Subject: Small quadcopter for flight tests over the mobile network

Hello,

Our radio research group needs a small quadcopter that flies itself while we measure how well a mobile network carries its control and video links. We expect to use up about 25 a year.

It has to carry equipment that we already own:
- a flight computer, 58 x 40 mm, 5 V, 4.5 W, with four M2 holes at 51 x 33 mm
- an LTE modem on a 30 x 41 mm carrier
- two camera modules, 8.5 mm square, one looking ahead and one straight down
- a satellite receiver, 16 mm square, which must see the sky
- three-cell packs, 11.1 V, 3,300 mAh, 286 g, 118 x 37 x 26 mm, with XT60 plugs. Old packs swell to 39.5 x 28 mm and must still go in.

We also strap on up to 100 g of our own instruments. Without them the craft should weigh no more than 1.1 kg ready to fly, and hover for 0.18 hours on one pack. It travels with its propellers on, in a case measuring 500 x 500 x 150 mm inside.

We fly outdoors up to 35 °C, from concrete and short grass. A shower on the way home must drain out, not collect. Landings are sometimes rough: a flat drop of 100 mm with the instruments on, while drifting, should break nothing. If a landing leg does break, we want to change it in the field with hand tools. Packs must change without tools.

A safety pilot stands by with an ordinary radio. He must be able to stop the motors even when the flight computer has hung, and so must anyone standing beside the craft.

Please aim for 900 dollars each in parts and assembly, not counting the computer, modem and cameras. There is no separate tooling budget. How and where it is made is up to you.

Regards

# The design

**1. What the craft must lift and survive**

I budget 985 g ready to fly, or 1.085 kg with instruments: a weight of 10.6 N. For control in wind I want about twice that in thrust.

The drop sets the structure. It releases 1.085 x 9.81 x 0.1 = 1.06 J, or 0.27 J a leg. If leg and arm together give about 7 mm, which is my estimate, the peak is 2 x 0.27 / 0.007, about 75 N a foot. For drift I add 20 N of drag in any direction.

**2. Propellers that last 0.18 hours without bigger motors**

I choose 165 mm propellers, driven directly by 1808 outrunners rated at 0.03 N m and 0.07 N m peak.
- Hover needs about 0.0255 N m at 10,400 rpm (1,089 rad/s), so 4 x 0.0255 x 1,089 = 111 W at the shafts. At about 70% efficiency, with 8 W for electronics, that is close to 170 W.
- 170 W x 0.18 h = 31 Wh, 84% of the pack's 36.6 Wh.
- Full power gives about 6.6 N a rotor, 26.4 N in all: 2.5 times the loaded weight. It takes 0.07 / 0.0042 = 17 A a motor.

Ideal hover power goes as one over diameter. Propellers of 127 mm would need about 218 W and, on the same 84% of the pack, end the flight at 0.14 h. Propellers of 203 mm would still fit the case, but raise hover torque to 0.031 N m, above the rating, so all four motors would have to grow.

Two 683 bearings carry each rotor. Thrust passes through a shim and an E-clip under the lower one.

**3. An X, with the pack between two plates**

The motors stand on a 375 mm diagonal, 265 mm apart, which leaves 100 mm between propeller circles. A plus layout would put an arm and a leg straight ahead of the forward camera.

A pack on top would take the satellite receiver's place under the sky. A pack underneath would block the downward camera. So it lies between two plates 32 mm apart. The bay is 40 mm wide and 29 mm high, enough for a swollen pack.

**4. The plates are the circuit boards**

Plain plates would need a separate power board and its wiring. Instead, both plates are 1.6 mm FR4 boards, which serves the price.
- The lower one, 100 x 166 mm, has six copper layers for 68 A, with an 80 A main fuse beside the battery socket, and a 25 A fuse and a current monitor for each motor.
- The upper one, about 103 mm across, carries the stop circuit and the satellite receiver. Its sides are cut back so that fingers reach the supply plugs.

**5. Arms that radio passes through**

The film aerials need room away from metal, and the undersides of the arms are the best place. That rules out carbon and aluminium arms. A 4,000-dollar mould spread over a year's 100 arms would add 160 dollars to each craft. So the arms are sintered PA12, which needs no tool and allows a lattice.

The rails have flanges 2.2 mm thick above and below. At the root, 64 mm out, their section is about 88 mm², against 294 mm² for a solid beam. Each root is a fork that fills the gap between the plates, with four M2.5 screws above and two below.

**6. Legs that curve inward**

The foot stands 136.5 mm from the centre, 51 mm inboard of the motor.
- Bending at the root: 75 x 72.5 + 20 x 103 = 7,500 N mm.
- Flange force over 9.55 mm: 785 N. Over 30.8 mm² that is about 25 MPa, against roughly 46 MPa at break.
- At the lattice's narrow end, 166 mm out, with the drag reversed: 75 x 29.5 + 20 x 104 = 4,300 N mm. Over 7.8 mm and 20.2 mm² that is about 27 MPa.
- A straight leg under the motor would give 11,300 N mm and 38 MPa at the root.

The leg is a hollow PA12 tusk. It slides over a stub under the arm and is held by two of the motor's screws, two cable ties and a clip. Brass sleeves carry the motor screws' preload past the nylon, which would creep.

**7. A cool, quiet place for the computer**

The computer hangs under the lower plate on a 1 mm aluminium tray and four silicone dampers. With 2.4 N/mm and 30 g the mount sits at 45 Hz, against 173 Hz from the rotors. The tray spreads the processor's heat, and a 2 m³/h blower sends air along it. At free flow, 4.5 W warms that air by about 7 K.

The tracking camera sits under the computer. Modem and forward camera share a vented pod under the nose, 17 mm off the floor.

**8. Stopping without the computer**

Each motor pulse passes a gate on the top plate. A stop button shuts all four gates without any processor. A small supervisor shuts them on the pilot's own channel, or when the computer falls silent. They are shut at power-up.

**9. Leads**

- Speed controllers lie on the arms under polyimide tape, since the pack fills the middle. Each has an XT30 supply plug, a two-way signal plug and a keyed phase plug.
- The computer and the modem with the blower have separate fused 5 V supplies.
- LTE aerials go under the front arms, Wi-Fi aerials under the rear.
- No cable crosses a turning joint.

**Making**

- Sintered PA12: arms (upside down, layers along the beam), legs (on their side, with powder drains), clips, cradle, pod, lid, camera bracket.
- Circuit boards: both plates.
- Laser-cut, bent and anodised 5052: tray.
- Cut from sheet: rubber grip pad and guards; foam covers, cushion and bumper; silicone thermal pad.
- Bought: motors, propellers, controllers, plugs, main fuse, dampers and the silicone cord that plugs them, blower, pilot's receiver, strap, inserts and screws.

**Assembly**

1. Set inserts and sleeves. Screw each motor to its arm with two screws.
2. Slide the leg on, fit the other two motor screws, push on the clip and draw the ties tight.
3. Tape controller and phase plug to the arm, then stick on the aerial.
4. Fit blower, covers and cradle to the lower plate, then the computer on its dampers. Plug the dampers from above.
5. Screw on the arms, then the pod. Plug in the modem and close the lid.
6. Screw on the top plate and plug in the leads.
7. Slide in the pack and close the strap. Test directions and every stop without propellers, unplug the pack, then fit them.

Service: a leg comes off with a hex key, cutters and a small screwdriver to prise off the clip, and goes back with two new ties. The pack needs only its strap and plug undone.

**Check against the brief**

- Case 500 x 500 x 150 mm: met, 430 x 430 x 136 mm with propellers turned any way. The softer feet may add 14 mm at most.
- Mass 1.1 kg: met on the budget as drawn, 985 g. The softer feet and the boom, not yet weighed, must share the other 115 g.
- Payload 100 g: met on thrust, 26.4 N against 10.6 N, but not shown on heat: hover then takes an estimated 94% of the motors' rated torque (85% without), before the new feet and boom. It must be measured before release, and larger motors chosen if it passes the rating. The computer watches each current, allows peak torque for 3 s, then limits the motor and lands. Instruments have no mount of their own and must be strapped near the centre.
- Hover 0.18 h: to be tested; the working leaves 16% of the pack, before the new feet and boom.
- Swollen pack: to be tested. In place it has 0.25 mm a side and about 1 mm above, but only 0.3 mm above as it tips over the cradle's front sill. Sintered parts can vary by as much, so the sill must be lowered.
- Customer's equipment: met, all of it has a place. The satellite receiver sees the sky if the instruments are strapped clear of it.
- Camera views: met to about 50° off the axis ahead and 60° downward. A wider lens sees the propellers or the feet.
- Drop of 100 mm while drifting: missed on paper, and to be tested. I estimate that a foot bears 145 N upright, but only 70 N with half as much drag and 48 N from the side. This is the weakest point, and 75 N with 20 N from the side overloads it. Each leg needs a softer foot, which keeps the peak within what the leg bears from the side. At 48 N leg and arm give 4.5 mm and take 0.11 J of the 0.27 J, so the foot must give about 7 mm more. Its shape and material are still to be worked out, with drop trials.
- 35 °C: to be tested, at the processor and the motors.
- Concrete and short grass: not shown. The pod's 17 mm shrink to about 5 mm when leg, arm and softer foot give 11.5 mm, so the drop trials must include grass.
- Shower: to be tested. Two slots at floor level drain the battery cradle over the tail. In rain of 50 mm an hour the bay's 40 x 125 mm catch 0.07 ml a second, while the slots, 20 mm wide together, pass roughly 1 ml a second at a depth of 1 mm. Without them the cradle would drain only through the hollow dampers, onto the computer. Silicone plugs close the dampers at the top only, so that their air can still escape. Legs, pads and pod drain, but computer, motors and the circuits on both plates are open. The plates need a protective coating, not yet specified. About 1 ml can stay under the grip pad and round the dampers; that, and what runs to the front sill in flight, is to be tested.
- Leg change with hand tools, pack change without: met.
- Stop by the pilot with the computer hung: to be tested, on every craft before its first flight.
- Stop by someone beside the craft: missed, and to be tested. The button works without a processor, but a hand must reach the top plate through the 100 mm gap between turning propellers. It must move, with the arming button, to a boom at the tail that ends outside the propellers, within the 70 mm that the case has to spare. The boom's fixing and lead, its weight so far aft and its stiffness against vibration are still to be worked out.
- 900 dollars: not costed; parts and assembly must be priced before release. Tool-free nylon parts, boards used as plates and small standard motors serve it.

Other trade-offs:
- A blown main fuse drops the craft. But without one, a short in the lower plate's buried planes could set the pack alight, and would drop the craft anyway. At 80 A the fuse carries the 68 A of full thrust at 85% of its rating. A dead short, at an estimated 20 milliohms, draws about 550 A and blows it. The battery socket's covered pins and the short way to the fuse stay unfused and must stay undamaged.
- The soft dampers let the tray rebound against its stops after a hard landing. This stays open: the front stops are rubber, but the rear lip meets the bare plate after 3.7 mm and needs rubber too.
- I estimate the arm's first mode at 44 Hz, close to the computer's mount, so spin-up needs a vibration test, and dampers of another stiffness if the two resonate.

The model that follows doesn't yet have the softer feet, the tail boom, the lower sill and the rubber at the tray's rear lip, and I won't release it until all four are in.

design.py (build123d, millimetres) builds the pieces and their assembly, and ends with product, the parts list, where each made piece names the folder of its shop programs. Its other words: bodies: what moves as one, the first standing still; joins: how the copies of a body hold; joints: a tree, each at 0 in the pose drawn; cables: drawn only; order: each copy with the way it comes from, and how far; show: about six seconds of the product at work; yearly: how many are made in a year; spec: the ratings, loads, sizes and flows of such a product; drives: what moves each axis; tools: tool points with their payload; balances: it walks, flies, swims or balances. Part 1 of 3:

FILE: design.py
"""Cellular research quadcopter: four lattice arms between two circuit-board plates, on four tusk legs. The nose points to +y."""
import math

from build123d import *

# ---- Airframe
MOTOR_R = 187.5  # centre of the craft to each rotor axis
ARM_ANGLES = (45, 135, 225, 315)  # front right, front left, rear left, rear right
ROTOR_NUMBERS = (1, 3, 2, 4)
BLADE_ANGLES = (-4, 23, 59, -55)
PLATE_T = 1.6
DECK_Z = 77  # upper face of the power plate
PLATE_GAP = 32
BELLY_Z = DECK_Z - PLATE_T
ARM_Z = DECK_Z + PLATE_GAP  # upper face of the arms
ROOF_Z = ARM_Z + PLATE_T
M2_CLEAR, M25_CLEAR, M3_CLEAR = 2.2, 2.7, 3.2
M2_SINTERED = 2.4  # the medium clearance hole, since sintered holes come out small
INSERT_D, INSERT_L, INSERT_HOLE_L = 3.5, 4, 5.5  # heat-set insert M2.5, drawn at the size of its hole, without its knurls
TAPPING_PILOT = 1.8
LEAD_IN = 0.3

# ---- Arm; x runs out from the centre of the craft
ROOT_X, POST_L, ROOT_W, ROOT_R = 42, 8, 25, 4
FORK_SLOT_W, FORK_SLOT_H, GUSSET_R = 9, 15.5, 11
ROOT_DEPTH, WAIST_DEPTH, PAD_DEPTH = 12, 10, 7
LATTICE_FROM, WAIST_X, LATTICE_TO, WAIST_W, PAD_FROM = 64, 164, 166, 20, 174
LATTICE_BAYS, RAIL_T, RIB_T = 5, 1.8, 1.2  # the webs of rails and ribs
RAIL_W, RIB_W, SKIN_T = (7, 4.6), 3.2, 2.2  # their flanges above and below, the rail's at root and waist
POWDER_BAYS, POWDER_D = 3, 4.2  # ways out through the rails of the inner bays, under the tape
LATTICE_BAY = (LATTICE_TO - LATTICE_FROM) / LATTICE_BAYS
POST_SCREW_X, OUTER_SCREW_X, ROOT_SCREW_Y = 46, 58, 8.5
PAD_D, PAD_RECESS_D, PAD_RECESS_H, PAD_FLARE_R = 35, 21.2, 2, 10
PAD_RELIEF_D, PAD_RELIEF_H = 6, 1.5  # under the shaft's end
PAD_VENT_R, PAD_VENT_L, PAD_VENT_W, PAD_VENT_ANGLE = 12.2, 5.6, 2.6, 40
SLEEVE_D, WASHER_D, WASHER_T, WASHER_ROOM = 3.2, 6, 0.5, 6.6  # round the M2 screws of each motor
TIE_Y, TIE_W, TIE_T, TIE_SLOT, TIE_HEAD = 12.6, 2.5, 1, (3.5, 1.6), (4.7, 5, 3.6)  # cable tie 2.5 x 100
STUB_T, STUB_TIP_Z, STUB_TOP_X, STUB_TIP_X = 4.4, 70, (171.5, 178), 168
TENON_Z, TENON_X = 62, (170.8, 174)  # the stub's end, inside the leg
MOTOR_Z = ARM_Z - PAD_RECESS_H
LEG_Z = ARM_Z - PAD_DEPTH
PAD_WEB = MOTOR_Z - LEG_Z

# ---- Leg: height, inner edge, outer edge, thickness
LEG_T, LEG_WALL = 11, 1.8
LEG_ROWS = [(LEG_Z, 174.5, 206, LEG_T), (80, 171, 202.5, LEG_T), (60, 166, 195, LEG_T), (42, 159.5, 184.5, 10.5), (26, 150.5, 170.5, 10), (12, 140.5, 153, 9.5)]
LEG_INNER_R, LEG_OUTER_R = 2.5, 4.2
LEG_ROOM_TOP, LEG_ROOM_END = (92, 173.5, 204, LEG_T - 1), (16, 146, 156, 6.4)
FLANGE_R, FLANGE_RIM, FLANGE_T = (12.5, 16), 1.5, 4  # half length and half width, and thickness at the rim and under the screws
FLARE_R, FLARE_H, FLUTE_H, HEAD_ROOM = (11, 5), 11, 13, 3  # where the flange runs out into the leg, and room for the screws
FOOT_X, FOOT_D, FOOT_H = 136.5, 11.5, 9
ANKLE_ROWS = [(13, 141.6, 153.4, 8), (4.5, 133, 141.2, 8)]
DRAIN_D, DRAIN_Z = 4, 18
SLIDE_FIT = 0.3  # a side, between sintered pieces
CLIP_X, CLIP_Z, CLIP_BAR, CLIP_T, CLIP_BARB = 181.5, (76, 90), 2.4, 1.9, 0.7
CLIP_KEY = (1, 1.4)  # depth and width of the lugs beside the stub

# ---- Motor 1808; z from its mounting face
MOTOR_D, MOTOR_H, MOTOR_BASE_D, MOTOR_BASE_T = 23, 18, 20.5, 3
MOTOR_HOLE_X, MOTOR_HOLE_Y = 6, 8  # the 12 and 16 pattern of M2 holes
STATOR_D, STACK_Z, STACK_H, TEETH, TOOTH_W = 18, 6.5, 8, 12, 1.2
MAGNETS, AIR_GAP, RING_T, RING_LAP = 14, 0.25, 0.7, 1
TUBE_D, SHAFT_D, BEARING_D, BEARING_W, RACE_D = 8.6, 3, 7, 3, 4.3  # bearings 683ZZ
BEARING_Z = (1.2, STACK_Z + STACK_H - BEARING_W)
SHIM_T, ECLIP_T, ECLIP_GROOVE = 0.5, 0.6, 2.3
STUD_D, STUD_L = 5, 11  # M5 propeller stud

# ---- Propeller 6.5 x 3 inch: radius, chord, thickness, blade angle, height of the chord's middle
PROP_D, HUB_D, HUB_H, NUT_D, NUT_H, NUT_AF = 165, 15, 5.5, 13, 5, 10
BLADE_ROWS = [(4.5, 7.5, 3, 22, 2.8), (14, 12.5, 2.2, 27, 3.2), (27, 17, 1.8, 24, 3.6), (43, 16.5, 1.5, 16, 4.1), (60, 13, 1.2, 12, 4.8), (75, 8.5, 0.9, 10, 5.3), (PROP_D / 2, 3, 0.5, 9, 5.6)]

# ---- What is taped to each arm
ESC_X, ESC_L, ESC_W, ESC_H, SLEEVE_T = 88, 32, 21, 7.4, 0.4
PHASE_PLUG_X, PHASE_PLUG_L, PHASE_PLUG_W, PHASE_PLUG_H, PHASE_PITCH = 129, 22, 11.6, 5.6, 3.5  # Amass MR30
TAPE_FROM, TAPE_TO, TAPE_T, TAPE_W = 67, 163, 0.2, 12
TAPE_LAP_TOP, TAPE_LAP_UNDER = 1.2, 3
TAPE_BANDS = [(ESC_X, ESC_W, ESC_H), (PHASE_PLUG_X, PHASE_PLUG_W, PHASE_PLUG_H), (TAPE_TO - TAPE_W / 2, 7, 6.4)]  # middle, width and height of what is bound
WIFI_SIZE, CELL_SIZE, AERIAL_T, COAX_D = (10, 16), (40, 12), 0.3, 1.1  # film aerials under the arms, 10 or more from metal

# ---- Plates
TOP_HALF, TOP_FLAT, TOP_REACH, PLATE_CORNER_R = 40, 18, 62, 3  # outline
TOP_WAIST = 26  # the sides are cut back, so that fingers reach the supply plugs from above
PULSE_SOCKET_AT = (22, 3)  # along the arm, and across it toward the craft's centre line
GNSS_AT, GNSS_W, GNSS_H = (0, 29), 16, 6.5  # Quectel L80
GUARD_W, GUARD_FROM, GUARD_TO, GUARD_T, GUARD_HOLE_D = 30, -30, 3.5, 1, 3.5
BUZZER_D, BUZZER_H, BUZZER_PITCH, BUZZER_PIN = 14, 12, 7.6, 1
POWER_HALF = 50
POWER_OUTLINE = [(23, -67), (28, -50), (POWER_HALF, -28), (POWER_HALF, 28), (45, 36), (45, 66), (27, 66), (27, 99)]  # right half
XT30_X, XT30_Y = 45.5, 7  # in the open bays between the arms
XT30_W, XT30_T, XT30_PITCH, XT30_PIN, XT30_BASE, XT30_ENTRY, XT30_PLUG_H, XT30_WALL = 10.2, 5.2, 5, 1.8, 4, 6, 11, 0.7  # Amass XT30UPB and XT30U
XT60_AT, XT60_W, XT60_L, XT60_H, XT60_PITCH, XT60_PIN = (-34, 49.6), 15.5, 16.4, 8.2, 7.2, 2.7  # Amass XT60PW, from its pins
XT60_ENTRY, XT60_WALL = 7.5, 0.9
MAIN_FUSE_AT, MAIN_FUSE_SIZE = (55, -1.9), (8, 11, 5)  # along and across the front left arm, between its root and the battery socket
PIN_STANDS, COVER_SIZE = 0.5, (13, 24, 2)  # clipped pins under the power plate, and the foam over them
COVERS = [(POWER_HALF - COVER_SIZE[0] / 2, 0), (COVER_SIZE[0] / 2 - POWER_HALF, 0), (XT60_AT[0], XT60_AT[1] + 4)]
BUS_GUARD_SIZE = (12.5, 16)  # under each field of the battery's vias
SOCKET_INSET = 3.3  # from a board's edge to the middle of a signal socket
GH_PITCH, GH_BACK, GH_FRONT, GH_H, GH_PLUG_OUT = 1.25, 1.6, 2.5, 4.2, 2.6  # JST GH
PICO_W, PICO_BACK, PICO_FRONT, PICO_H, PICO_ENTRY, PICO_PLUG_OUT = 9.75, 2.8, 3.3, 2, 4, 2  # Molex Pico-Lock 1.5, four ways
SUPPLY_SOCKET, MODEM_SOCKET, BLOWER_SOCKET = (21.5, 29.5, 0), (-21.5, 29.5, 180), (33, 50, -90)  # under the power plate: x, y and the way that the mouth faces
TOP_SOCKETS = [*[(SOCKET_INSET - TOP_WAIST, y, 180) for y in (6.2, -6.2)], (TOP_WAIST - SOCKET_INSET, 0, 0)]  # motor signals; navigation; receiver

# ---- Battery bay; it takes a pack that has swollen to 39.5 x 28
BATTERY_W, BATTERY_H, BATTERY_R = 37, 26, 2.5
BATTERY_L, BATTERY_Y = 118, 0
BALANCE_PLUG_X, BALANCE_PLUG_LIFT = 8, 5
CRADLE_WALL, CRADLE_END, CRADLE_H = 1.6, 2, 19
CRADLE_FLOOR, CRADLE_PLAY, CRADLE_MOUTH_Y, CRADLE_FLARE = 1.4, 1.5, 66, (2.5, 5)
SILL_H, SILL_FROM, SILL_TO, RAMP_ANGLE, RAMP_EDGE = 3.4, 61, 70, 30, 0.7  # the front stop, and the ramp up to it
SILL_SCREW_AT, EAR_AT, EAR_R = (12, 66.5), (25.5, -24), 4.6
CRADLE_DRAIN_X, CRADLE_DRAIN_W, CRADLE_DRAIN_H = 12, 10, 3  # slots in the rear wall, at floor level
GRIP_W, GRIP_L, GRIP_T, GRIP_SUNK, GRIP_WINDOW = 34, 112, 1, 0.5, (14, 30)
BUMPER_D, BUMPER_T, BUMPER_Z = 15, 1.5, 18
STRAP_W, STRAP_T, STRAP_Y, STRAP_LAP, STRAP_SLOT = 15, 1.4, 52, 27, (2.5, 16)  # ahead of the top plate, open to the hand
BATTERY_Z = DECK_Z + CRADLE_FLOOR - GRIP_SUNK + GRIP_T
BATTERY_REAR, BATTERY_FRONT = BATTERY_Y - BATTERY_L / 2, BATTERY_Y + BATTERY_L / 2
BAY_HALF = BATTERY_W / 2 + CRADLE_PLAY
CRADLE_HALF = BAY_HALF + CRADLE_WALL

# ---- Flight computer on its tray
MAIN_L, MAIN_W, MAIN_T, MAIN_Z = 58, 40, 1.2, 59.5  # Snapdragon Flight
MAIN_Y = -14  # clear of the driver for the rear arms' screws
MAIN_HOLE_X, MAIN_HOLE_Y, STANDOFF_L = 25.5, 16.5, 5
SOC_W, SOC_H, THERMAL_T, THERMAL_SQUEEZE = 14, 2.4, 3, 0.4
RADIO_AT, RADIO_SIZE = (-11.5, -14.5), (16, 9, 3)
SHIELD_AT, SHIELD_SIZE = (-15.5, 1), (12, 16, 1.6)  # over power management and memory
CARD_AT, CARD_SIZE, USB_AT, USB_SIZE = (0.6, -14), (12, 11.4, 1.4), (5, -17.5), (7.5, 5, 2.5)  # microSD below, micro-USB above
TRAY_T, TRAY_BEND_R, TRAY_LIP_H, TRAY_LIP_Y, TRAY_LIP_W, TRAY_CORNER_R = 1, 1, 6, 23, 44, 2
TRAY_Z = MAIN_Z + MAIN_T + STANDOFF_L
DAMPER_X, DAMPER_Y, DAMPER_D, DAMPER_WALL = 15, 11, 10, 0.7  # about 0.6 N/mm each, which puts the mount at 45 Hz, a quarter of the rotors' 175
DAMPER_NECK, DAMPER_BORE, DAMPER_BUTTON_D, DAMPER_BUTTON_H = 4.4, 2.4, 6, 1.4
DAMPER_PLUG_L = 3  # in the upper bore only; the lower one lets the air out
DAMPER_H = BELLY_Z - TRAY_Z - TRAY_T
BLOWER_W, BLOWER_H, BLOWER_Y, BLOWER_WALL, BLOWER_INLET_D, BLOWER_OUTLET_W = 30, 7, 26.5, 0.8, 19, 20  # blows aft along the tray
MAIN_SOCKETS = [(MAIN_L / 2 - SOCKET_INSET, -6.5, 0),  # receiver
                (SOCKET_INSET - MAIN_L / 2, 6.5, 180), (SOCKET_INSET - MAIN_L / 2, -6.5, 180),  # motor signals; navigation
                (-13.5, MAIN_W / 2 - SOCKET_INSET, 90)]  # modem
MAIN_SUPPLY_SOCKET = (13.5, MAIN_W / 2 - PICO_FRONT, 90)
UFL_X, UFL_Y = 17, -17.5  # on the underside, where a finger reaches them
UFL_D, UFL_BASE, UFL_H, UFL_MATED_H, UFL_LEAD_H = 2, 0.4, 1.25, 2.4, 1.7  # Hirose U.FL
RIBBON_T, RIBBON_LIFT, FRONT_RIBBON_W, DOWN_RIBBON_W, RIBBON_SAG_Z = 0.2, 1, 12.5, 5.5, 42  # 24 and 10 ways at 0.5 pitch
FFC_BACK, FFC_FRONT, FFC_H, FFC_ENTRY, FFC_SLOT, STIFFENER_L = 1.2, 4.4, 2, 3.4, 0.3, 5  # Hirose FH12; a stiffener brings the ribbon's end to the slot's size
FRONT_FFC_AT, DOWN_FFC_AT = (0, MAIN_W / 2 - FFC_FRONT), (14, 7)
CAMERA_W, CAMERA_H, LENS_D, LENS_H = 8.5, 4, 6, 2.5
DOWN_CAMERA_AT, BRACKET_T, BRACKET_W, CUP_WALL = (14, -7), 2, 6, 1.2
CUSHION_T, CUSHION_SQUEEZE = 1.5, 0.5
RECEIVER_AT, RECEIVER_SIZE = (47, -3), (13, 20, 11)
RECEIVER_Z = BELLY_Z - COVER_SIZE[2]

# ---- Modem pod; z from the underside of the power plate
POD_Y, POD_W, POD_D, POD_H, POD_WALL, POD_R = 89, 35, 18, 58.5, 1.6, 2
POD_FLANGE_W, POD_FLANGE_H, POD_SCREW_X = 53, 7, 22.5
POD_LID_SCREW_Z, POD_CAMERA_Z, POD_RIBBON_Z, POD_USB_Z, POD_COAX_Z = -49.5, -37, -2.8, -14, -34
MODEM_SIZE, MODEM_Z, MODEM_HOLES, MODEM_BOSS_H, POD_BOSS_D = (30, 41, 1), -24.5, (24.4, 35), 7.5, 5.6
POD_VENT, POD_VENT_PITCH, POD_VENT_Z = (18, 2), 4.5, -20.5
POD_BACK, POD_INSIDE = POD_WALL - POD_D / 2, POD_D / 2 - POD_WALL  # y of the lid's seat and of the front wall's inner face
MODEM_Y, MODEM_PLUG_X = POD_INSIDE - MODEM_BOSS_H, 13
CAMERA_BACK_Y = POD_Y + POD_INSIDE - CAMERA_H
RIBBON_WAY = [(MAIN_Y + FRONT_FFC_AT[1] + FFC_FRONT - FFC_ENTRY, MAIN_Z - RIBBON_LIFT), (14, MAIN_Z - RIBBON_LIFT), (27, RIBBON_SAG_Z), (45, RIBBON_SAG_Z), (70, BELLY_Z + POD_RIBBON_Z),
              (CAMERA_BACK_Y - RIBBON_T / 2, BELLY_Z + POD_RIBBON_Z), (CAMERA_BACK_Y - RIBBON_T / 2, BELLY_Z + POD_CAMERA_Z - CAMERA_W / 2)]  # y and z of its corners
RIBBON_BENDS = (8, 14, 14, 8, 2)

UP = (Align.CENTER, Align.CENTER, Align.MIN)
DOWN = (Align.CENTER, Align.CENTER, Align.MAX)
SIDES = (1, -1)


def turned(angle, x, y):
    """A point of an arm, in the craft's plan."""
    c, s = math.cos(math.radians(angle)), math.sin(math.radians(angle))
    return x * c - y * s, x * s + y * c


def four(x, y, middle=0):
    return [(i * x, middle + j * y) for j in SIDES for i in SIDES]


MOTOR_HOLES_ALONG = [(s * MOTOR_HOLE_X, 0) for s in SIDES]
MOTOR_HOLES_ACROSS = [(0, s * MOTOR_HOLE_Y) for s in SIDES]
TOP_SCREWS = [turned(a, x, s * ROOT_SCREW_Y) for a in ARM_ANGLES for x in (POST_SCREW_X, OUTER_SCREW_X) for s in SIDES]
POST_SCREWS = [turned(a, POST_SCREW_X, s * ROOT_SCREW_Y) for a in ARM_ANGLES for s in SIDES]
POD_SCREWS = [(s * POD_SCREW_X, POD_Y) for s in SIDES]
CRADLE_SCREWS = [(s * x, y) for x, y in (SILL_SCREW_AT, EAR_AT) for s in SIDES]
DAMPERS = four(DAMPER_X, DAMPER_Y, MAIN_Y)
MAIN_HOLES = four(MAIN_HOLE_X, MAIN_HOLE_Y)
MODEM_SCREWS = four(MODEM_HOLES[0] / 2, MODEM_HOLES[1] / 2, MODEM_Z)
QUADRANTS = [(1, 1), (-1, 1), (-1, -1), (1, -1)]  # in the order of ARM_ANGLES
ARM_SIDES = [i * j for i, j in QUADRANTS]  # the side of each arm that faces the craft's centre line
XT30_SOCKETS = [(i * XT30_X, j * XT30_Y, j * 90) for i, j in QUADRANTS]  # x, y and the way from minus to plus
XT30_PINS = [[(x + u, y + v) for u, v in (turned(way, s * XT30_PITCH / 2, 0) for s in SIDES)] for x, y, way in XT30_SOCKETS]  # plus, minus
XT60_PINS = [(XT60_AT[0] + s * XT60_PITCH / 2, XT60_AT[1]) for s in SIDES]  # plus, minus
PULSE_SOCKETS = [(*turned(a, PULSE_SOCKET_AT[0], side * PULSE_SOCKET_AT[1]), a) for a, side in zip(ARM_ANGLES, ARM_SIDES)]


# ================================================================ Made pieces

def arm_half(x):
    """Half the width of the tapered beam."""
    return (ROOT_W + (WAIST_W - ROOT_W) * (x - LATTICE_FROM) / (WAIST_X - LATTICE_FROM)) / 2


def arm_depth(x):
    return ROOT_DEPTH + (WAIST_DEPTH - ROOT_DEPTH) * (x - ROOT_X - POST_L) / (WAIST_X - ROOT_X - POST_L)


def stub_x(z):
    """The inner edge of the stub at a height above the floor."""
    return STUB_TIP_X + (STUB_TOP_X[0] - STUB_TIP_X) * (z - STUB_TIP_Z) / (LEG_Z - STUB_TIP_Z)


def lattice_cells(rib, rails):
    """The triangles between a spine, crossed ribs and two rails, whose width is given at root and waist."""
    nodes = [(x := LATTICE_FROM + k * LATTICE_BAY, arm_half(x) - RAIL_T) for k in range(LATTICE_BAYS + 1)]
    spine = [(LATTICE_FROM, 0), *[(x + LATTICE_BAY / 2, 0) for x, _ in nodes[:-1]], (LATTICE_TO, 0)]
    triangles = [(spine[k + 1], nodes[k + 1], nodes[k]) for k in range(LATTICE_BAYS)] + [(spine[k], spine[k + 1], nodes[k]) for k in range(LATTICE_BAYS + 1)]
    edge = [(x, arm_half(x) - rail) for x, rail in zip((LATTICE_FROM, LATTICE_TO), rails)]
    with BuildSketch() as cells:
        for corners in triangles:
            with BuildSketch(mode=Mode.PRIVATE) as cell:
                Polygon(*corners, align=None)
                offset(amount=-rib / 2, kind=Kind.INTERSECTION)
                Polygon((LATTICE_FROM, 0), (LATTICE_TO, 0), *edge[::-1], align=None, mode=Mode.INTERSECT)
                fillet(cell.vertices(), 0.4)
            add(cell.sketch)
        mirror(about=Plane.XZ)
    return cells.sketch


def lattice_room():
    """What is hollow between the flanges."""
    with BuildPart() as room:
        extrude(lattice_cells(RIB_T, (RAIL_T, RAIL_T)), amount=ROOT_DEPTH, dir=(0, 0, -1))
        with BuildSketch(Plane.XZ):
            Polygon((LATTICE_FROM, -SKIN_T), *[(x, SKIN_T - arm_depth(x)) for x in (LATTICE_FROM, LATTICE_TO)], (LATTICE_TO, -SKIN_T), align=None)
        extrude(amount=ROOT_W, both=True, mode=Mode.INTERSECT)
    return room.part


def make_arm():
    """Flanged lattice arm with its forked root, motor pad and leg stub. z = 0 is its upper face."""
    post_x, pad_x, tip_x = ROOT_X + POST_L, STUB_TOP_X[0], MOTOR_R + PAD_D / 2 + 1
    with BuildPart() as arm:
        with BuildSketch() as plan:
            edge = [(ROOT_X, ROOT_W / 2), (LATTICE_FROM, ROOT_W / 2), (MOTOR_R, arm_half(MOTOR_R))]
            Polygon(*[(x, -y) for x, y in edge], *edge[::-1], align=None)
            with Locations((MOTOR_R, 0)):
                Circle(PAD_D / 2)
            fillet(plan.vertices().filter_by_position(Axis.X, WAIST_X, MOTOR_R - 1), PAD_FLARE_R)
            fillet(plan.vertices().group_by(Axis.X)[0], ROOT_R)
        extrude(amount=-PLATE_GAP)
        with BuildSketch(Plane.XZ) as side:
            Polygon((ROOT_X, 0), (ROOT_X, -PLATE_GAP), (post_x, -PLATE_GAP), (post_x, -ROOT_DEPTH), (pad_x, -arm_depth(pad_x)), (PAD_FROM, -PAD_DEPTH), (tip_x, -PAD_DEPTH), (tip_x, 0), align=None)
            fillet(side.vertices().sort_by_distance((post_x, -ROOT_DEPTH, 0))[0], GUSSET_R)
        extrude(amount=PAD_D, both=True, mode=Mode.INTERSECT)
        with BuildSketch(Plane.YZ.offset(ROOT_X)):  # the slot between the fork's two posts
            with Locations((0, -PLATE_GAP)):
                SlotOverall(2 * FORK_SLOT_H, FORK_SLOT_W, rotation=90)
        extrude(amount=POST_L + GUSSET_R, mode=Mode.SUBTRACT)
        extrude(lattice_cells(RIB_W, RAIL_W), amount=PLATE_GAP, dir=(0, 0, -1), mode=Mode.SUBTRACT)
        add(lattice_room(), mode=Mode.SUBTRACT)
        for x in (LATTICE_FROM + (k + 0.5) * LATTICE_BAY for k in range(POWDER_BAYS)):
            with Locations(*[(x, s * arm_half(x), -arm_depth(x) / 2) for s in SIDES]):
                Cylinder(POWDER_D / 2, 4 * RAIL_T, rotation=(90, 0, 0), mode=Mode.SUBTRACT)
        with Locations((MOTOR_R, 0, 0)):  # the seat that centres the motor
            Cylinder(PAD_RECESS_D / 2, PAD_RECESS_H, align=DOWN, mode=Mode.SUBTRACT)
            Cone(PAD_RECESS_D / 2, PAD_RECESS_D / 2 + LEAD_IN, LEAD_IN, align=DOWN, mode=Mode.SUBTRACT)
            Cylinder(PAD_RELIEF_D / 2, PAD_RECESS_H + PAD_RELIEF_H, align=DOWN, mode=Mode.SUBTRACT)
        with BuildSketch(Plane((MOTOR_R, 0, 0))):
            with Locations(*MOTOR_HOLES_ALONG):
                Circle(SLEEVE_D / 2)
            with Locations(*MOTOR_HOLES_ACROSS):  # the leg's sleeves slide in here
                Circle(SLEEVE_D / 2 + 0.1)
            with GridLocations(0, 2 * TIE_Y, 1, 2):
                Rectangle(*TIE_SLOT)
            with Locations(*[Location(turned(s * PAD_VENT_ANGLE, PAD_VENT_R, 0), s * PAD_VENT_ANGLE) for s in SIDES]):  # for cooling air and rain, on the side that carries no load
                SlotOverall(PAD_VENT_L, PAD_VENT_W)
        extrude(amount=-PAD_DEPTH, mode=Mode.SUBTRACT)
        with Locations(*[Location((MOTOR_R + x, y, -PAD_DEPTH), (180, 0, 0)) for x, y in MOTOR_HOLES_ALONG + MOTOR_HOLES_ACROSS]):
            Cone(SLEEVE_D / 2 - 0.1, SLEEVE_D / 2 + 0.4, 0.5, align=DOWN, mode=Mode.SUBTRACT)
        with BuildSketch(Plane((0, 0, -ARM_Z), (1, 0, 0), (0, -1, 0))) as stub:
            Polygon((stub_x(MOTOR_Z), MOTOR_Z), (STUB_TIP_X, STUB_TIP_Z), (TENON_X[0], STUB_TIP_Z), *[(x, TENON_Z) for x in TENON_X], (STUB_TOP_X[1], LEG_Z), align=None)
            fillet(stub.vertices().filter_by_position(Axis.Y, 0, STUB_TIP_Z), 1)
        extrude(amount=STUB_T / 2, both=True)
        with Locations(*[(x, s * ROOT_SCREW_Y, 0) for x in (POST_SCREW_X, OUTER_SCREW_X) for s in SIDES], *[Location((POST_SCREW_X, s * ROOT_SCREW_Y, -PLATE_GAP), (180, 0, 0)) for s in SIDES]):
            CounterSinkHole(INSERT_D / 2, INSERT_D / 2 + LEAD_IN, INSERT_HOLE_L, 90)
    return arm.part


def leg_section(z, inner, outer, thick, wall=0.0):
    """A level section of the tusk: nearly flat toward the craft, round outside."""
    with BuildSketch(Plane(((inner + outer) / 2, 0, z))) as section:
        Rectangle(outer - inner - 2 * wall, thick - 2 * wall)
        inner_corners, outer_corners = section.vertices().group_by(Axis.X)
        fillet(inner_corners, min(LEG_INNER_R - wall, 0.4 * thick))
        fillet(section.vertices().group_by(Axis.X)[-1], min(LEG_OUTER_R - wall, 0.45 * thick))
    return section.sketch.face()


def leg_room():
    """The tusk's hollow, which leaves a wall round the stub's channel."""
    back = SLIDE_FIT + LEG_WALL
    with BuildPart() as room:
        rows = [LEG_ROOM_TOP, *LEG_ROWS[1:-1]]
        loft([*[leg_section(z, inner + 0.1 * k, outer - 0.15 * k, thick, LEG_WALL) for k, (z, inner, outer, thick) in enumerate(rows)], leg_section(*LEG_ROOM_END)])
        with BuildSketch(Plane.XZ):
            Polygon((FOOT_X, TENON_Z - back), (TENON_X[1] + back, TENON_Z - back), (STUB_TOP_X[1] + back, LEG_Z), (FOOT_X, LEG_Z), align=None)
        extrude(amount=LEG_T, both=True, mode=Mode.SUBTRACT)
    return room.part


def make_leg():
    """Hollow tusk with a solid head that flares into an oval flange, and a channel that hooks the arm's stub both ways. z = 0 is the floor."""
    with BuildPart() as leg:
        loft([leg_section(*row) for row in LEG_ROWS])
        loft([leg_section(*row) for row in ANKLE_ROWS])
        with BuildSketch(Plane.XZ) as foot:
            with Locations((FOOT_X, 0)):
                Rectangle(FOOT_D / 2, FOOT_H, align=(Align.MIN, Align.MIN))
            fillet(foot.vertices().group_by(Axis.X)[-1], 4.2)
        revolve(axis=Axis((FOOT_X, 0, 0), (0, 0, 1)))
        for depth, (along, across) in ((0, FLANGE_R), (FLANGE_RIM, FLANGE_R), (FLARE_H, FLARE_R)):
            with BuildSketch(Plane((MOTOR_R, 0, LEG_Z - depth))):
                Ellipse(along, across)
        loft(ruled=True)
        add(leg_room(), mode=Mode.SUBTRACT)
        with BuildSketch(Plane.XZ):
            mouth, floor = STUB_TIP_Z - SLIDE_FIT, TENON_Z - 2 * SLIDE_FIT
            Polygon((FOOT_X, mouth), (TENON_X[0] - 0.8, mouth), (TENON_X[0] - SLIDE_FIT, mouth - 1), (TENON_X[0] - SLIDE_FIT, floor), (TENON_X[1] + SLIDE_FIT, floor),
                    (STUB_TOP_X[1] + SLIDE_FIT, LEG_Z), (FOOT_X, LEG_Z), align=None)
        extrude(amount=STUB_T / 2 + SLIDE_FIT, both=True, mode=Mode.SUBTRACT)
        with BuildSketch(Plane((MOTOR_R, 0, LEG_Z))):  # room for the motor screws' heads, the inner one open to the channel
            with Locations(*MOTOR_HOLES_ALONG):
                Circle(WASHER_ROOM / 2)
            with Locations((-MOTOR_HOLE_X, 0)):
                Rectangle(WASHER_ROOM, STUB_T + 2 * SLIDE_FIT, align=(Align.MAX, Align.CENTER))
        extrude(amount=-HEAD_ROOM, mode=Mode.SUBTRACT)
        with Locations((MOTOR_R + MOTOR_HOLE_X, 0, LEG_Z)):  # lets out powder
            Cylinder(DRAIN_D / 2, FLARE_H, align=DOWN, mode=Mode.SUBTRACT)
        with Locations(*[(MOTOR_R, y, LEG_Z) for _, y in MOTOR_HOLES_ACROSS]):
            CounterSinkHole(SLEEVE_D / 2, SLEEVE_D / 2 + LEAD_IN, FLANGE_T, 90)
        with BuildSketch(Plane((MOTOR_R, 0, LEG_Z - FLANGE_T))):  # seats of the washers, and their way in
            with GridLocations(0, 2 * MOTOR_HOLE_Y + WASHER_ROOM, 1, 2):
                SlotCenterToCenter(WASHER_ROOM, WASHER_ROOM, rotation=90)
        extrude(amount=-FLUTE_H, mode=Mode.SUBTRACT)
        with Locations(*[(MOTOR_R, s * TIE_Y, LEG_Z) for s in SIDES]):
            Box(*TIE_SLOT, FLANGE_T, align=DOWN, mode=Mode.SUBTRACT)
        with Locations(*[(CLIP_X + SLIDE_FIT, s * LEG_T / 2, sum(CLIP_Z) / 2) for s in SIDES]):  # grooves for the clip's barbs
            Box(CLIP_BAR + 2 * SLIDE_FIT, 2 * (CLIP_BARB + 0.2), CLIP_Z[1] - CLIP_Z[0] + CLIP_BAR + 2 * SLIDE_FIT, mode=Mode.SUBTRACT)
        with BuildSketch(Plane.YZ.offset(FOOT_X)):  # lets out powder and rain
            with Locations((0, DRAIN_Z)):
                Circle(DRAIN_D / 2)
        extrude(amount=sum(LEG_ROOM_END[1:3]) / 2 - FOOT_X, mode=Mode.SUBTRACT)
    return leg.part


def make_leg_clip():
    """Two hoops, keyed to the stub and joined by two barbed bars that snap into the leg's sides."""
    low, high, half = CLIP_Z[0] - CLIP_BAR / 2, CLIP_Z[1] + CLIP_BAR / 2, LEG_T / 2 + SLIDE_FIT
    back, front, tip = CLIP_X - CLIP_BAR / 2, CLIP_X + CLIP_BAR / 2, LEG_T / 2 - CLIP_BARB
    with BuildPart() as clip:
        with BuildSketch(Plane.XZ):
            Polygon((stub_x(low) - CLIP_T, low), (front, low), (front, high), (stub_x(high) - CLIP_T, high), align=None)
        extrude(amount=half + CLIP_T, both=True)
        with BuildSketch(Plane.XZ):
            Polygon((stub_x(low), low), (front, low), (front, high), (stub_x(high), high), align=None)
        extrude(amount=half, both=True, mode=Mode.SUBTRACT)
        for s in SIDES:
            with BuildSketch(Plane.XZ.offset(s * (STUB_T + CLIP_KEY[1] + SLIDE_FIT) / 2)):
                Polygon((stub_x(low), low), (stub_x(low) + CLIP_KEY[0], low), (stub_x(high) + CLIP_KEY[0], high), (stub_x(high), high), align=None)
            extrude(amount=CLIP_KEY[1] / 2, both=True)
        with Locations((back, 0, (low + high) / 2)):
            Box(2 * LEG_T, 2 * LEG_T, high - low - 2 * CLIP_BAR, align=(Align.MAX, Align.CENTER, Align.CENTER), mode=Mode.SUBTRACT)
        with BuildSketch(Plane.XY.offset(low)):
            Polygon((back, half), (back, tip), (back + 0.6, tip), (front, half), align=None)
            mirror(about=Plane.XZ)
        extrude(amount=high - low, dir=(0, 0, 1))
    return clip.part


def top_outline():
    """The top plate's edge."""
    quarter = [(TOP_WAIST, TOP_WAIST - ROOT_W / math.sqrt(2)), *[turned(ARM_ANGLES[0], TOP_REACH, -s * ROOT_W / 2) for s in SIDES], (TOP_FLAT, TOP_HALF)]
    with BuildSketch() as outline:
        Polygon(*[(i * x, j * y) for i, j in QUADRANTS for x, y in quarter[::i * j]], align=None)
        fillet(outline.vertices(), PLATE_CORNER_R)
    return outline.sketch


def make_top_plate():
    """Circuit board that ties the four roots together and carries the stop circuit."""
    with BuildPart() as plate:
        extrude(top_outline(), amount=PLATE_T, dir=(0, 0, 1))
        with Locations(*TOP_SCREWS):
            Hole(M25_CLEAR / 2)
        with GridLocations(BUZZER_PITCH, 0, 2, 1):
            Hole(BUZZER_PIN / 2)
    return plate.part


def make_battery_guard():
    """Rubber sheet under the top plate, thicker than the buzzer's clipped leads are long"""
    with BuildPart() as guard:
        with BuildSketch():
            with Locations((0, (GUARD_FROM + GUARD_TO) / 2)):
                RectangleRounded(GUARD_W, GUARD_TO - GUARD_FROM, 3)
            with GridLocations(BUZZER_PITCH, 0, 2, 1):
                Circle(GUARD_HOLE_D / 2, mode=Mode.SUBTRACT)
        extrude(amount=GUARD_T)
    return guard.part


def power_outline():
    """The power plate's edge and its strap slots."""
    with BuildSketch() as outline:
        Polygon(*POWER_OUTLINE, *[(-x, y) for x, y in POWER_OUTLINE[::-1]], align=None)
        fillet(outline.vertices(), PLATE_CORNER_R)
        with Locations(*[(s * (CRADLE_HALF + STRAP_SLOT[0] / 2), STRAP_Y) for s in SIDES]):
            RectangleRounded(*STRAP_SLOT, 0.5, mode=Mode.SUBTRACT)
    return outline.sketch


POWER_HOLES = [(POST_SCREWS + POD_SCREWS, M25_CLEAR), (CRADLE_SCREWS, M3_CLEAR), (DAMPERS, DAMPER_NECK)]


def make_power_plate():
    """Heavy-copper circuit board: the lower plate of the frame and the power bus."""
    with BuildPart() as plate:
        extrude(power_outline(), amount=PLATE_T, dir=(0, 0, 1))
        for places, d in [*POWER_HOLES, ([p for pair in XT30_PINS for p in pair], XT30_PIN), (XT60_PINS, XT60_PIN)]:
            with Locations(*places):
                Hole(d / 2)
    return plate.part


def make_terminal_cover():
    """Closed-cell foam over the solder joints of a supply socket"""
    with BuildPart() as cover:
        with BuildSketch():
            RectangleRounded(*COVER_SIZE[:2], 1)
        extrude(amount=COVER_SIZE[2])
    return cover.part


def make_bus_guard():
    """Rubber under the power plate: it stops the tray's front studs and keeps them off the battery's vias"""
    with BuildPart() as guard:
        with BuildSketch():
            RectangleRounded(*BUS_GUARD_SIZE, 1)
        extrude(amount=GUARD_T)
    return guard.part


def main_outline():
    with BuildSketch() as outline:
        RectangleRounded(MAIN_L, MAIN_W, TRAY_CORNER_R)
    return outline.sketch


def make_tray():
    """Heat spreader and carrier of the main board, open to the blower and stiffened by a lip at the rear."""
    outer, inner = -TRAY_LIP_Y, TRAY_T - TRAY_LIP_Y
    with BuildPart() as tray:
        extrude(main_outline(), amount=TRAY_T)
        with BuildSketch(Plane.YZ) as lip:
            Polygon((0, 0), (outer, 0), (outer, TRAY_LIP_H), (inner, TRAY_LIP_H), (inner, TRAY_T), (0, TRAY_T), align=None)
            fillet(lip.vertices().sort_by_distance((inner, TRAY_T, 0))[0], TRAY_BEND_R)
            fillet(lip.vertices().sort_by_distance((outer, 0, 0))[0], TRAY_BEND_R + TRAY_T)
        extrude(amount=TRAY_LIP_W / 2, both=True)
        with Locations(*MAIN_HOLES):
            Hole(M2_CLEAR / 2)
        with Locations(*four(DAMPER_X, DAMPER_Y)):
            Hole(DAMPER_NECK / 2)
    return tray.part


def make_thermal_pad():
    """Filled silicone between the processor and the tray"""
    with BuildPart() as pad:
        with BuildSketch():
            RectangleRounded(SOC_W, SOC_W, 1)
        extrude(amount=THERMAL_T)
    return pad.part


def make_camera_bracket():
    """Holds the tracking camera against the main board, on two of the board's screws. z = 0 is the board's underside."""
    x, y = DOWN_CAMERA_AT
    pocket, depth = CAMERA_W + 2 * SLIDE_FIT, CAMERA_H + CUSHION_T - CUSHION_SQUEEZE
    cup = pocket + 2 * CUP_WALL
    with BuildPart() as bracket:
        with BuildSketch() as plan:
            with Locations((MAIN_HOLE_X, 0)):
                SlotCenterToCenter(2 * MAIN_HOLE_Y, BRACKET_W, rotation=90)
            with Locations((x, y)):
                Rectangle(MAIN_HOLE_X - x, cup, align=(Align.MIN, Align.CENTER))
        extrude(amount=-BRACKET_T)
        with BuildSketch(Plane((x, y, 0))):
            RectangleRounded(cup, cup, CUP_WALL)
        extrude(amount=-depth - CUP_WALL)
        with Locations((x, y, 0)):
            Box(pocket, pocket, depth, align=DOWN, mode=Mode.SUBTRACT)
            Hole(LENS_D / 2 + SLIDE_FIT)
        with Locations((x, y + cup / 2, 0)):  # way out for the ribbon
            Box(DOWN_RIBBON_W + 1, cup / 2, BRACKET_T, align=DOWN, mode=Mode.SUBTRACT)
        with Locations(*[(MAIN_HOLE_X, s * MAIN_HOLE_Y) for s in SIDES]):
            Hole(M2_SINTERED / 2)
    return bracket.part


def make_camera_cushion():
    """Foam washer, squeezed by a third, that presses the tracking camera to the board"""
    with BuildPart() as cushion:
        with BuildSketch():
            RectangleRounded(CAMERA_W, CAMERA_W, 1)
            Circle(LENS_D / 2 + 0.1, mode=Mode.SUBTRACT)
        extrude(amount=CUSHION_T)
    return cushion.part


def make_cradle():
    """Trough for the battery, with a flared mouth toward the nose and a ramped sill that stops the pack from sliding out."""
    stop, flare_x, flare_y = BATTERY_REAR - BUMPER_T, BAY_HALF + CRADLE_FLARE[0], CRADLE_MOUTH_Y - CRADLE_FLARE[1]
    ramp_y = SILL_TO + (SILL_H - RAMP_EDGE) / math.tan(math.radians(RAMP_ANGLE))
    with BuildPart() as cradle:
        with BuildSketch() as walls:
            Polygon((0, stop - CRADLE_END), (CRADLE_HALF, stop - CRADLE_END), (CRADLE_HALF, flare_y), (flare_x + 1.2, CRADLE_MOUTH_Y - 0.6), (flare_x, CRADLE_MOUTH_Y),
                    (BAY_HALF, flare_y), (BAY_HALF, stop), (0, stop), align=None)
            mirror(about=Plane.YZ)
            fillet(walls.vertices().group_by(Axis.Y)[0], CRADLE_END)
        extrude(amount=CRADLE_H)
        with BuildSketch(Plane.YZ):
            Polygon((stop, 0), (ramp_y, 0), (ramp_y, RAMP_EDGE), (SILL_TO, SILL_H), (SILL_FROM + SILL_H - CRADLE_FLOOR, SILL_H), (SILL_FROM, CRADLE_FLOOR), (stop, CRADLE_FLOOR), align=None)
        extrude(amount=BAY_HALF, both=True)
        with BuildSketch():  # the sill widens with the mouth, and two ears take the rear screws
            Polygon((BAY_HALF, flare_y), (flare_x, CRADLE_MOUTH_Y), (BAY_HALF, SILL_TO), align=None)
            with Locations(EAR_AT):
                Circle(EAR_R)
                Rectangle(EAR_AT[0] - CRADLE_HALF, 2 * EAR_R, align=(Align.MAX, Align.CENTER))
            mirror(about=Plane.YZ)
        extrude(amount=SILL_H)
        with BuildSketch(Plane((0, BATTERY_Y, CRADLE_FLOOR))):  # the grip pad lies sunk, so that nothing catches its edge
            RectangleRounded(GRIP_W + 2 * SLIDE_FIT, GRIP_L + 2 * SLIDE_FIT, 3)
        extrude(amount=-GRIP_SUNK, mode=Mode.SUBTRACT)
        with Locations(*[(s * CRADLE_DRAIN_X, stop, CRADLE_FLOOR) for s in SIDES]):  # rain leaves over the tail
            Box(CRADLE_DRAIN_W, 3 * CRADLE_END, CRADLE_DRAIN_H, align=UP, mode=Mode.SUBTRACT)
        with Locations(*[(x, y, SILL_H) for x, y in CRADLE_SCREWS]):
            CounterSinkHole(M3_CLEAR / 2, 6.72 / 2, counter_sink_angle=90)  # ISO 10642 M3
        with Locations(*DAMPERS):  # room for the dampers' buttons
            Cylinder(DAMPER_BUTTON_D / 2 + 0.4, CRADLE_FLOOR, align=UP, mode=Mode.SUBTRACT)
    return cradle.part


def make_grip_pad():
    """Rubber sheet that keeps the battery from sliding"""
    with BuildPart() as pad:
        with BuildSketch():
            RectangleRounded(GRIP_W, GRIP_L, 3)
            with Locations(*[(0, s * GRIP_L / 5) for s in SIDES]):
                RectangleRounded(*GRIP_WINDOW, 3, mode=Mode.SUBTRACT)
            with Locations(*[(math.copysign(GRIP_W / 2, x), y - BATTERY_Y) for x, y in DAMPERS]):  # the dampers' buttons stay within reach
                SlotCenterToCenter(GRIP_W - 2 * DAMPER_X, DAMPER_BUTTON_D + 1, mode=Mode.SUBTRACT)
        extrude(amount=GRIP_T)
    return pad.part


def make_bumper():
    """Foam disc between the battery and the cradle's end."""
    with BuildPart() as bumper:
        Cylinder(BUMPER_D / 2, BUMPER_T, align=UP)
    return bumper.part


def pod_plane(y):
    """Looks at the pod from behind: x to the right, z up; extrusions of negative length run toward the nose."""
    return Plane.XZ.offset(-y)


def make_pod():
    """Case of the modem and the forward camera, hung under the nose by its flange."""
    depth, pocket = POD_D - POD_WALL, CAMERA_W + 2 * SLIDE_FIT
    with BuildPart() as pod:
        with BuildSketch(pod_plane(POD_BACK)) as face:
            Rectangle(POD_W, POD_H, align=(Align.CENTER, Align.MAX))
            Rectangle(POD_FLANGE_W, POD_FLANGE_H, align=(Align.CENTER, Align.MAX))
            fillet(face.vertices().filter_by(lambda v: v.Y < -1), POD_R)
        extrude(amount=-depth)
        with BuildSketch(pod_plane(POD_BACK)):
            with Locations((0, -POD_H / 2)):
                RectangleRounded(POD_W - 2 * POD_WALL, POD_H - 2 * POD_WALL, 0.6)
        extrude(amount=POD_BACK - POD_INSIDE, mode=Mode.SUBTRACT)
        with BuildSketch(pod_plane(POD_INSIDE)):  # seats of the modem, tied to the side walls
            with Locations(*[(math.copysign(abs(x) + 0.7, x), z) for x, z in MODEM_SCREWS]):
                RectangleRounded(POD_BOSS_D + 1.4 + 0.8, POD_BOSS_D, 1)
        extrude(amount=MODEM_BOSS_H)
        with BuildSketch(pod_plane(POD_INSIDE)):  # boss of the lid's screw
            with Locations((0, POD_LID_SCREW_Z)):
                Circle(POD_BOSS_D / 2)
        extrude(amount=POD_INSIDE - POD_BACK)
        with BuildSketch(pod_plane(POD_INSIDE)):  # nest of the camera
            with Locations((0, POD_CAMERA_Z)):
                RectangleRounded(pocket + 2 * CUP_WALL, pocket + 2 * CUP_WALL, CUP_WALL)
                Rectangle(pocket, pocket, mode=Mode.SUBTRACT)
        extrude(amount=CAMERA_H - 1)
        with Locations(pod_plane(POD_INSIDE)):
            with Locations((0, POD_CAMERA_Z)):
                Cylinder(LENS_D / 2 + SLIDE_FIT, POD_WALL, align=DOWN, mode=Mode.SUBTRACT)
        with Locations(*[pod_plane(MODEM_Y) * Pos(x, z) for x, z in MODEM_SCREWS], pod_plane(POD_BACK) * Pos(0, POD_LID_SCREW_Z)):
            Cylinder(TAPPING_PILOT / 2, 7, align=DOWN, mode=Mode.SUBTRACT)
        with BuildSketch(pod_plane(POD_INSIDE)):  # air enters in front of the modem's shield
            with Locations((0, POD_VENT_Z)):
                with GridLocations(0, POD_VENT_PITCH, 1, 4):
                    SlotOverall(*POD_VENT)
        extrude(amount=-POD_WALL, mode=Mode.SUBTRACT)
        with BuildSketch(Plane.XY.offset(-POD_H)):  # and leaves, with any rain, through the floor
            with GridLocations(0, POD_VENT_PITCH, 1, 2):
                SlotOverall(*POD_VENT)
        extrude(amount=POD_WALL, mode=Mode.SUBTRACT)
        with BuildSketch(Plane.YZ):  # notch for the USB and supply leads
            with Locations((POD_BACK, POD_USB_Z)):
                SlotOverall(13, 3)
        extrude(amount=-POD_W, mode=Mode.SUBTRACT)
        with BuildSketch(Plane.YZ):  # notches for the aerial leads
            with Locations((POD_BACK, POD_COAX_Z)):
                SlotOverall(13, 1.6)
        extrude(amount=POD_W, both=True, mode=Mode.SUBTRACT)
        with Locations(*[(x, 0, 0) for x, _ in POD_SCREWS]):
            CounterSinkHole(INSERT_D / 2, INSERT_D / 2 + LEAD_IN, INSERT_HOLE_L, 90)
    return pod.part


def make_pod_lid():
    """Rear cover of the pod, located by a rim and held by one screw. Its inner face is z = 0, the outside +z."""
    rim_w, rim_h = POD_W - 2 * (POD_WALL + SLIDE_FIT), POD_H - 2 * (POD_WALL + SLIDE_FIT)
    with BuildPart() as lid:
        with BuildSketch(Plane((0, -POD_H / 2, 0))):
            RectangleRounded(POD_W, POD_H, POD_R)
        extrude(amount=POD_WALL)
        chamfer(lid.faces().sort_by(Axis.Z)[-1].edges(), 0.6)
        with BuildSketch(Plane((0, -POD_H / 2, 0))):
            RectangleRounded(rim_w, rim_h, 1.5)
            RectangleRounded(rim_w - 2 * CUP_WALL, rim_h - 2 * CUP_WALL, 0.5, mode=Mode.SUBTRACT)
        extrude(amount=-2)
        chamfer(lid.faces().sort_by(Axis.Z)[0].outer_wire().edges(), LEAD_IN)
        with BuildSketch():  # notch for the camera's ribbon
            RectangleRounded(FRONT_RIBBON_W + 1.5, 2 * (1.2 - POD_RIBBON_Z), 0.5)
        extrude(amount=3, both=True, mode=Mode.SUBTRACT)
        with Locations((0, POD_LID_SCREW_Z, POD_WALL)):
            Hole(2.4 / 2)
    return lid.part


# ================================================================ Bought: the motor

def ring(inner, outer, z, height):
    with BuildPart() as part:
        with BuildSketch(Plane.XY.offset(z)):
            Circle(outer / 2)
            Circle(inner / 2, mode=Mode.SUBTRACT)
        extrude(amount=height)
    return part.part


def make_motor_base():
    with BuildPart() as base:
        with BuildSketch():
            Circle(MOTOR_BASE_D / 2)
            with PolarLocations(MOTOR_BASE_D / 2, 4, 45):
                Circle(3.6, mode=Mode.SUBTRACT)  # cooling air enters here
            with Locations(*MOTOR_HOLES_ALONG, *MOTOR_HOLES_ACROSS):
                Circle(1, mode=Mode.SUBTRACT)
        extrude(amount=MOTOR_BASE_T)
        Cylinder(TUBE_D / 2 + 0.5, STACK_Z, align=UP)  # the stack's shoulder
        Cylinder(TUBE_D / 2, STACK_Z + STACK_H, align=UP)
        Hole(BEARING_D / 2 - 0.5)
        Cylinder(BEARING_D / 2, BEARING_Z[0] + BEARING_W, align=UP, mode=Mode.SUBTRACT)
        with Locations((0, 0, BEARING_Z[1])):
            Cylinder(BEARING_D / 2, BEARING_W, align=UP, mode=Mode.SUBTRACT)
    return base.part


def make_stator_stack():
    with BuildPart() as stack:
        with BuildSketch(Plane.XY.offset(STACK_Z)):
            Circle(STATOR_D / 2)
            Circle(STATOR_D / 2 - 0.6, mode=Mode.SUBTRACT)
            with PolarLocations(STATOR_D / 2, TEETH, 180 / TEETH):
                Rectangle(2, 1, mode=Mode.SUBTRACT)  # slot openings between the shoes
            with PolarLocations(STATOR_D / 2 - 2.3, TEETH):
                Rectangle(4, TOOTH_W)
            Circle(TUBE_D / 2 + 1)
            Circle(TUBE_D / 2, mode=Mode.SUBTRACT)
        extrude(amount=STACK_H)
    return stack.part


def make_winding():
    """Twelve coils and the ring of wire that links them."""
    root, tip, head = TUBE_D / 2 + 1.1, STATOR_D / 2 - 0.9, 1.2
    with BuildPart() as winding:
        with BuildSketch(Plane.XY.offset(STACK_Z - head)):
            with PolarLocations(0, TEETH):
                Polygon((root, -1.3), (tip, -1.9), (tip, 1.9), (root, 1.3), align=None)
        extrude(amount=STACK_H + 2 * head)
        with BuildSketch(Plane.XY.offset(STACK_Z)):
            with PolarLocations((root + tip) / 2, TEETH):
                Rectangle(4, TOOTH_W)
        extrude(amount=STACK_H, mode=Mode.SUBTRACT)
        add(ring(2 * root - 0.6, 2 * tip - 2, STACK_Z - head - 0.6, 0.8))
    return winding.part


def make_outer_race():
    return ring(RACE_D + 0.2, BEARING_D, 0, BEARING_W)


def make_inner_race():
    return ring(SHAFT_D, RACE_D, 0, BEARING_W)


def make_flux_ring():
    return ring(MOTOR_D - 2 * RING_T, MOTOR_D, STACK_Z - RING_LAP, STACK_H + 2 * RING_LAP)


def make_magnets():
    """Fourteen arc magnets on their film of adhesive."""
    outer = MOTOR_D / 2 - RING_T
    with BuildPart() as magnets:
        with BuildSketch(Plane.XY.offset(STACK_Z)):
            Circle(outer)
            Circle(STATOR_D / 2 + AIR_GAP, mode=Mode.SUBTRACT)
            with PolarLocations(outer - 1.2, MAGNETS):
                Rectangle(2, 0.9, mode=Mode.SUBTRACT)
        extrude(amount=STACK_H)
    return magnets.part


def make_bell():
    """Spoked cap with the propeller's seat and stud."""
    r, top, seat = MOTOR_D / 2, STACK_Z + STACK_H, MOTOR_H
    with BuildPart() as bell:
        with BuildSketch(Plane.XZ):
            Polygon((SHAFT_D / 2, top), (RACE_D / 2, top), (RACE_D / 2, top + 0.4), (4.5, top + 0.8), (4.5, top + 1.7), (r - 1.5, top + 1.7), (r - 1.5, top), (r - RING_T, top),
                    (r - RING_T, top + RING_LAP), (r, top + RING_LAP), (r, top + 1.9), (r - 1.1, top + 2.8), (5.5, seat - 0.4), (5.5, seat), (STUD_D / 2, seat),
                    (STUD_D / 2, seat + STUD_L - 0.4), (STUD_D / 2 - 0.4, seat + STUD_L), (0, seat + STUD_L), (0, seat - 0.5), (SHAFT_D / 2, seat - 0.5), align=None)
        revolve(axis=Axis.Z)
        with BuildSketch(Plane.XY.offset(seat)):
            with PolarLocations(7.8, 6):
                RectangleRounded(3.6, 5, 1.5)
        extrude(amount=top - seat, mode=Mode.SUBTRACT)
    return bell.part


def make_motor_shaft():
    groove_z = BEARING_Z[0] - SHIM_T - ECLIP_T
    with BuildPart() as shaft:
        with Locations((0, 0, MOTOR_H - 0.5)):
            Cylinder(SHAFT_D / 2, MOTOR_H + 0.2, align=DOWN)
        add(ring(ECLIP_GROOVE, SHAFT_D + 1, groove_z, ECLIP_T), mode=Mode.SUBTRACT)
    return shaft.part


def make_shim():
    return ring(SHAFT_D, RACE_D, BEARING_Z[0] - SHIM_T, SHIM_T)


def make_e_clip():
    with BuildPart() as clip:
        with BuildSketch(Plane.XY.offset(BEARING_Z[0] - SHIM_T - ECLIP_T)):
            Circle(3)
            Circle(ECLIP_GROOVE / 2, mode=Mode.SUBTRACT)
            Rectangle(4, 1.9, align=(Align.MIN, Align.CENTER), mode=Mode.SUBTRACT)
        extrude(amount=ECLIP_T)
    return clip.part

# ================================================================ Bought: propellers and what the arms carry

def blade_section(radius, chord, thick, angle, z, hand):
    """A cambered aerofoil; its leading edge is the higher one."""
    c, s = math.cos(math.radians(angle)), math.sin(math.radians(angle))

    def point(along, up):
        return radius, hand * (along * chord * c - up * thick * s), z + along * chord * s + up * thick * c

    upper = [(0.5, -0.15), (0.42, 0.25), (0.2, 0.55), (-0.15, 0.4), (-0.5, -0.25)]
    lower = [(-0.5, -0.25), (-0.15, -0.3), (0.2, -0.45), (0.42, -0.42), (0.5, -0.15)]
    return Face(Wire([Edge.make_spline([Vector(point(*p)) for p in side], parameters=[0, 1, 2.6, 4.8, 7] if side is upper else [0, 2.2, 4.4, 6, 7]) for side in (upper, lower)]))


def propeller(hand):
    """hand 1 turns anticlockwise, seen from above."""
    with BuildPart() as prop:
        blade = loft([blade_section(*row, hand) for row in BLADE_ROWS])
        add(blade, rotation=(0, 0, 180))
        with BuildPart() as hub:
            Cylinder(HUB_D / 2, HUB_H, align=UP)
            fillet(hub.edges().filter_by(GeomType.CIRCLE), 0.6)
        Hole(STUD_D / 2 + 0.03)  # 5 mm bore
    return prop.part


def make_anticlockwise_propeller():
    return propeller(1)


def make_clockwise_propeller():
    return propeller(-1)


def make_propeller_nut():
    """Domed M5 propeller nut with two flats. Its nylon locking ring is left out"""
    with BuildPart() as nut:
        Cylinder(NUT_D / 2, NUT_H, align=UP)
        fillet(nut.edges().group_by(Axis.Z)[-1], 2.8)
        with BuildSketch(Plane.XY.offset(1)):
            Circle(NUT_D)
            Rectangle(2 * NUT_D, NUT_AF, mode=Mode.SUBTRACT)  # spanner flats
        extrude(amount=NUT_H, mode=Mode.SUBTRACT)
        Hole(STUD_D / 2)
    return nut.part


def make_controller_sleeve():
    with BuildPart() as sleeve:
        with BuildSketch(Plane.YZ):
            with Locations((0, ESC_H / 2)):
                RectangleRounded(ESC_W, ESC_H, 2.5)
                RectangleRounded(ESC_W - 2 * SLEEVE_T, ESC_H - 2 * SLEEVE_T, 2.5 - SLEEVE_T, mode=Mode.SUBTRACT)
        extrude(amount=ESC_L / 2, both=True)
    return sleeve.part


def make_controller_board():
    """Board with six transistors, its processor and its capacitor"""
    with BuildPart() as board:
        with Locations((0, 0, 2.5)):
            Box(ESC_L - 1, ESC_W - 2 * SLEEVE_T, 1, align=UP)
        with Locations((3, 0, 2.5)):
            with GridLocations(7, 5.4, 2, 3):
                Box(6, 4.8, 1, align=DOWN)
        with Locations((3, 0, SLEEVE_T)):
            Box(18, 15.6, 1.5 - SLEEVE_T, align=UP)  # heat plate
        with Locations((6, 0, 3.5)):
            with GridLocations(0, 8, 1, 2):
                Box(7, 7, 1.5, align=UP)  # processor and gate driver
        with Locations((5, 0, 5)):
            Box(19, 15.6, ESC_H - SLEEVE_T - 5, align=UP)  # upper heat plate
        with Locations((-8, 0, 5.2)):
            Cylinder(1.8, 14, rotation=(90, 0, 0))
    return board.part


def make_phase_plug():
    """Keyed three-pole plug and socket, mated."""
    with BuildPart() as plug:
        with BuildSketch(Plane.YZ) as section:
            Rectangle(PHASE_PLUG_W, PHASE_PLUG_H, align=(Align.CENTER, Align.MIN))
            fillet(section.vertices(), 1.5)
        extrude(amount=PHASE_PLUG_L / 2, both=True)
        with Locations(*[(s * (PHASE_PLUG_L / 2 - 2.5), 0, PHASE_PLUG_H) for s in SIDES]):
            with GridLocations(1.6, 0, 2, 1):
                Box(0.7, 7, 0.8, mode=Mode.SUBTRACT)  # finger grooves
    return plug.part


def make_leg_tie():
    """Drawn round the pad's rim and the leg's flange, its tail cut off. The origin is the pad's centre, in the arm's upper face."""
    inner, outer = TIE_Y + TIE_SLOT[1] / 2, PAD_D / 2
    held = [(inner, 0), (inner, -PAD_DEPTH - FLANGE_T - 0.1), (outer, -PAD_DEPTH - 0.2), (outer, 0)]
    with BuildPart() as tie:
        with BuildSketch(Plane.YZ):
            Polygon(*held, align=None)
            offset(amount=TIE_T)
            Polygon(*held, align=None, mode=Mode.SUBTRACT)
        extrude(amount=TIE_W / 2, both=True)
        with BuildSketch(Plane((0, (inner + outer) / 2 + 0.5, 0))):
            RectangleRounded(*TIE_HEAD[:2], TIE_T)
        extrude(amount=TIE_HEAD[2])
    return tie.part


def taped_body(skin, start, end):
    """The beam and what lies on it, grown by skin."""
    with BuildPart() as body:
        with BuildSketch():
            Polygon(*[(x, s * (arm_half(x) + skin)) for x, s in ((start, -1), (end, -1), (end, 1), (start, 1))], align=None)
        extrude(amount=PLATE_GAP, both=True)
        with BuildSketch(Plane.XZ):
            Polygon((start, -arm_depth(start) - skin), (end, -arm_depth(end) - skin), (end, skin), (start, skin), align=None)
        extrude(amount=ROOT_W, both=True, mode=Mode.INTERSECT)
        for x, width, height in TAPE_BANDS:
            foot = arm_half(x + TAPE_W / 2) - 0.4 + skin
            with BuildSketch(Plane.YZ.offset(x)) as band:
                Polygon((-foot, 0), (foot, 0), (width / 2 + skin, height + skin), (-width / 2 - skin, height + skin), align=None)
                fillet(band.vertices().group_by(Axis.Y)[-1], 1.4 + skin)
            extrude(amount=TAPE_W / 2 + TAPE_T - skin, both=True)
        with BuildSketch(Plane.YZ.offset(ESC_X)):  # the first turn also holds the aerial's lead
            under, sag = -arm_depth(ESC_X) - skin, COAX_D + 0.3
            Polygon((-5, under + 0.15), (-1, under - sag), (1, under - sag), (5, under + 0.15), align=None)
        extrude(amount=TAPE_W / 2 + TAPE_T - skin, both=True)
    return body.part
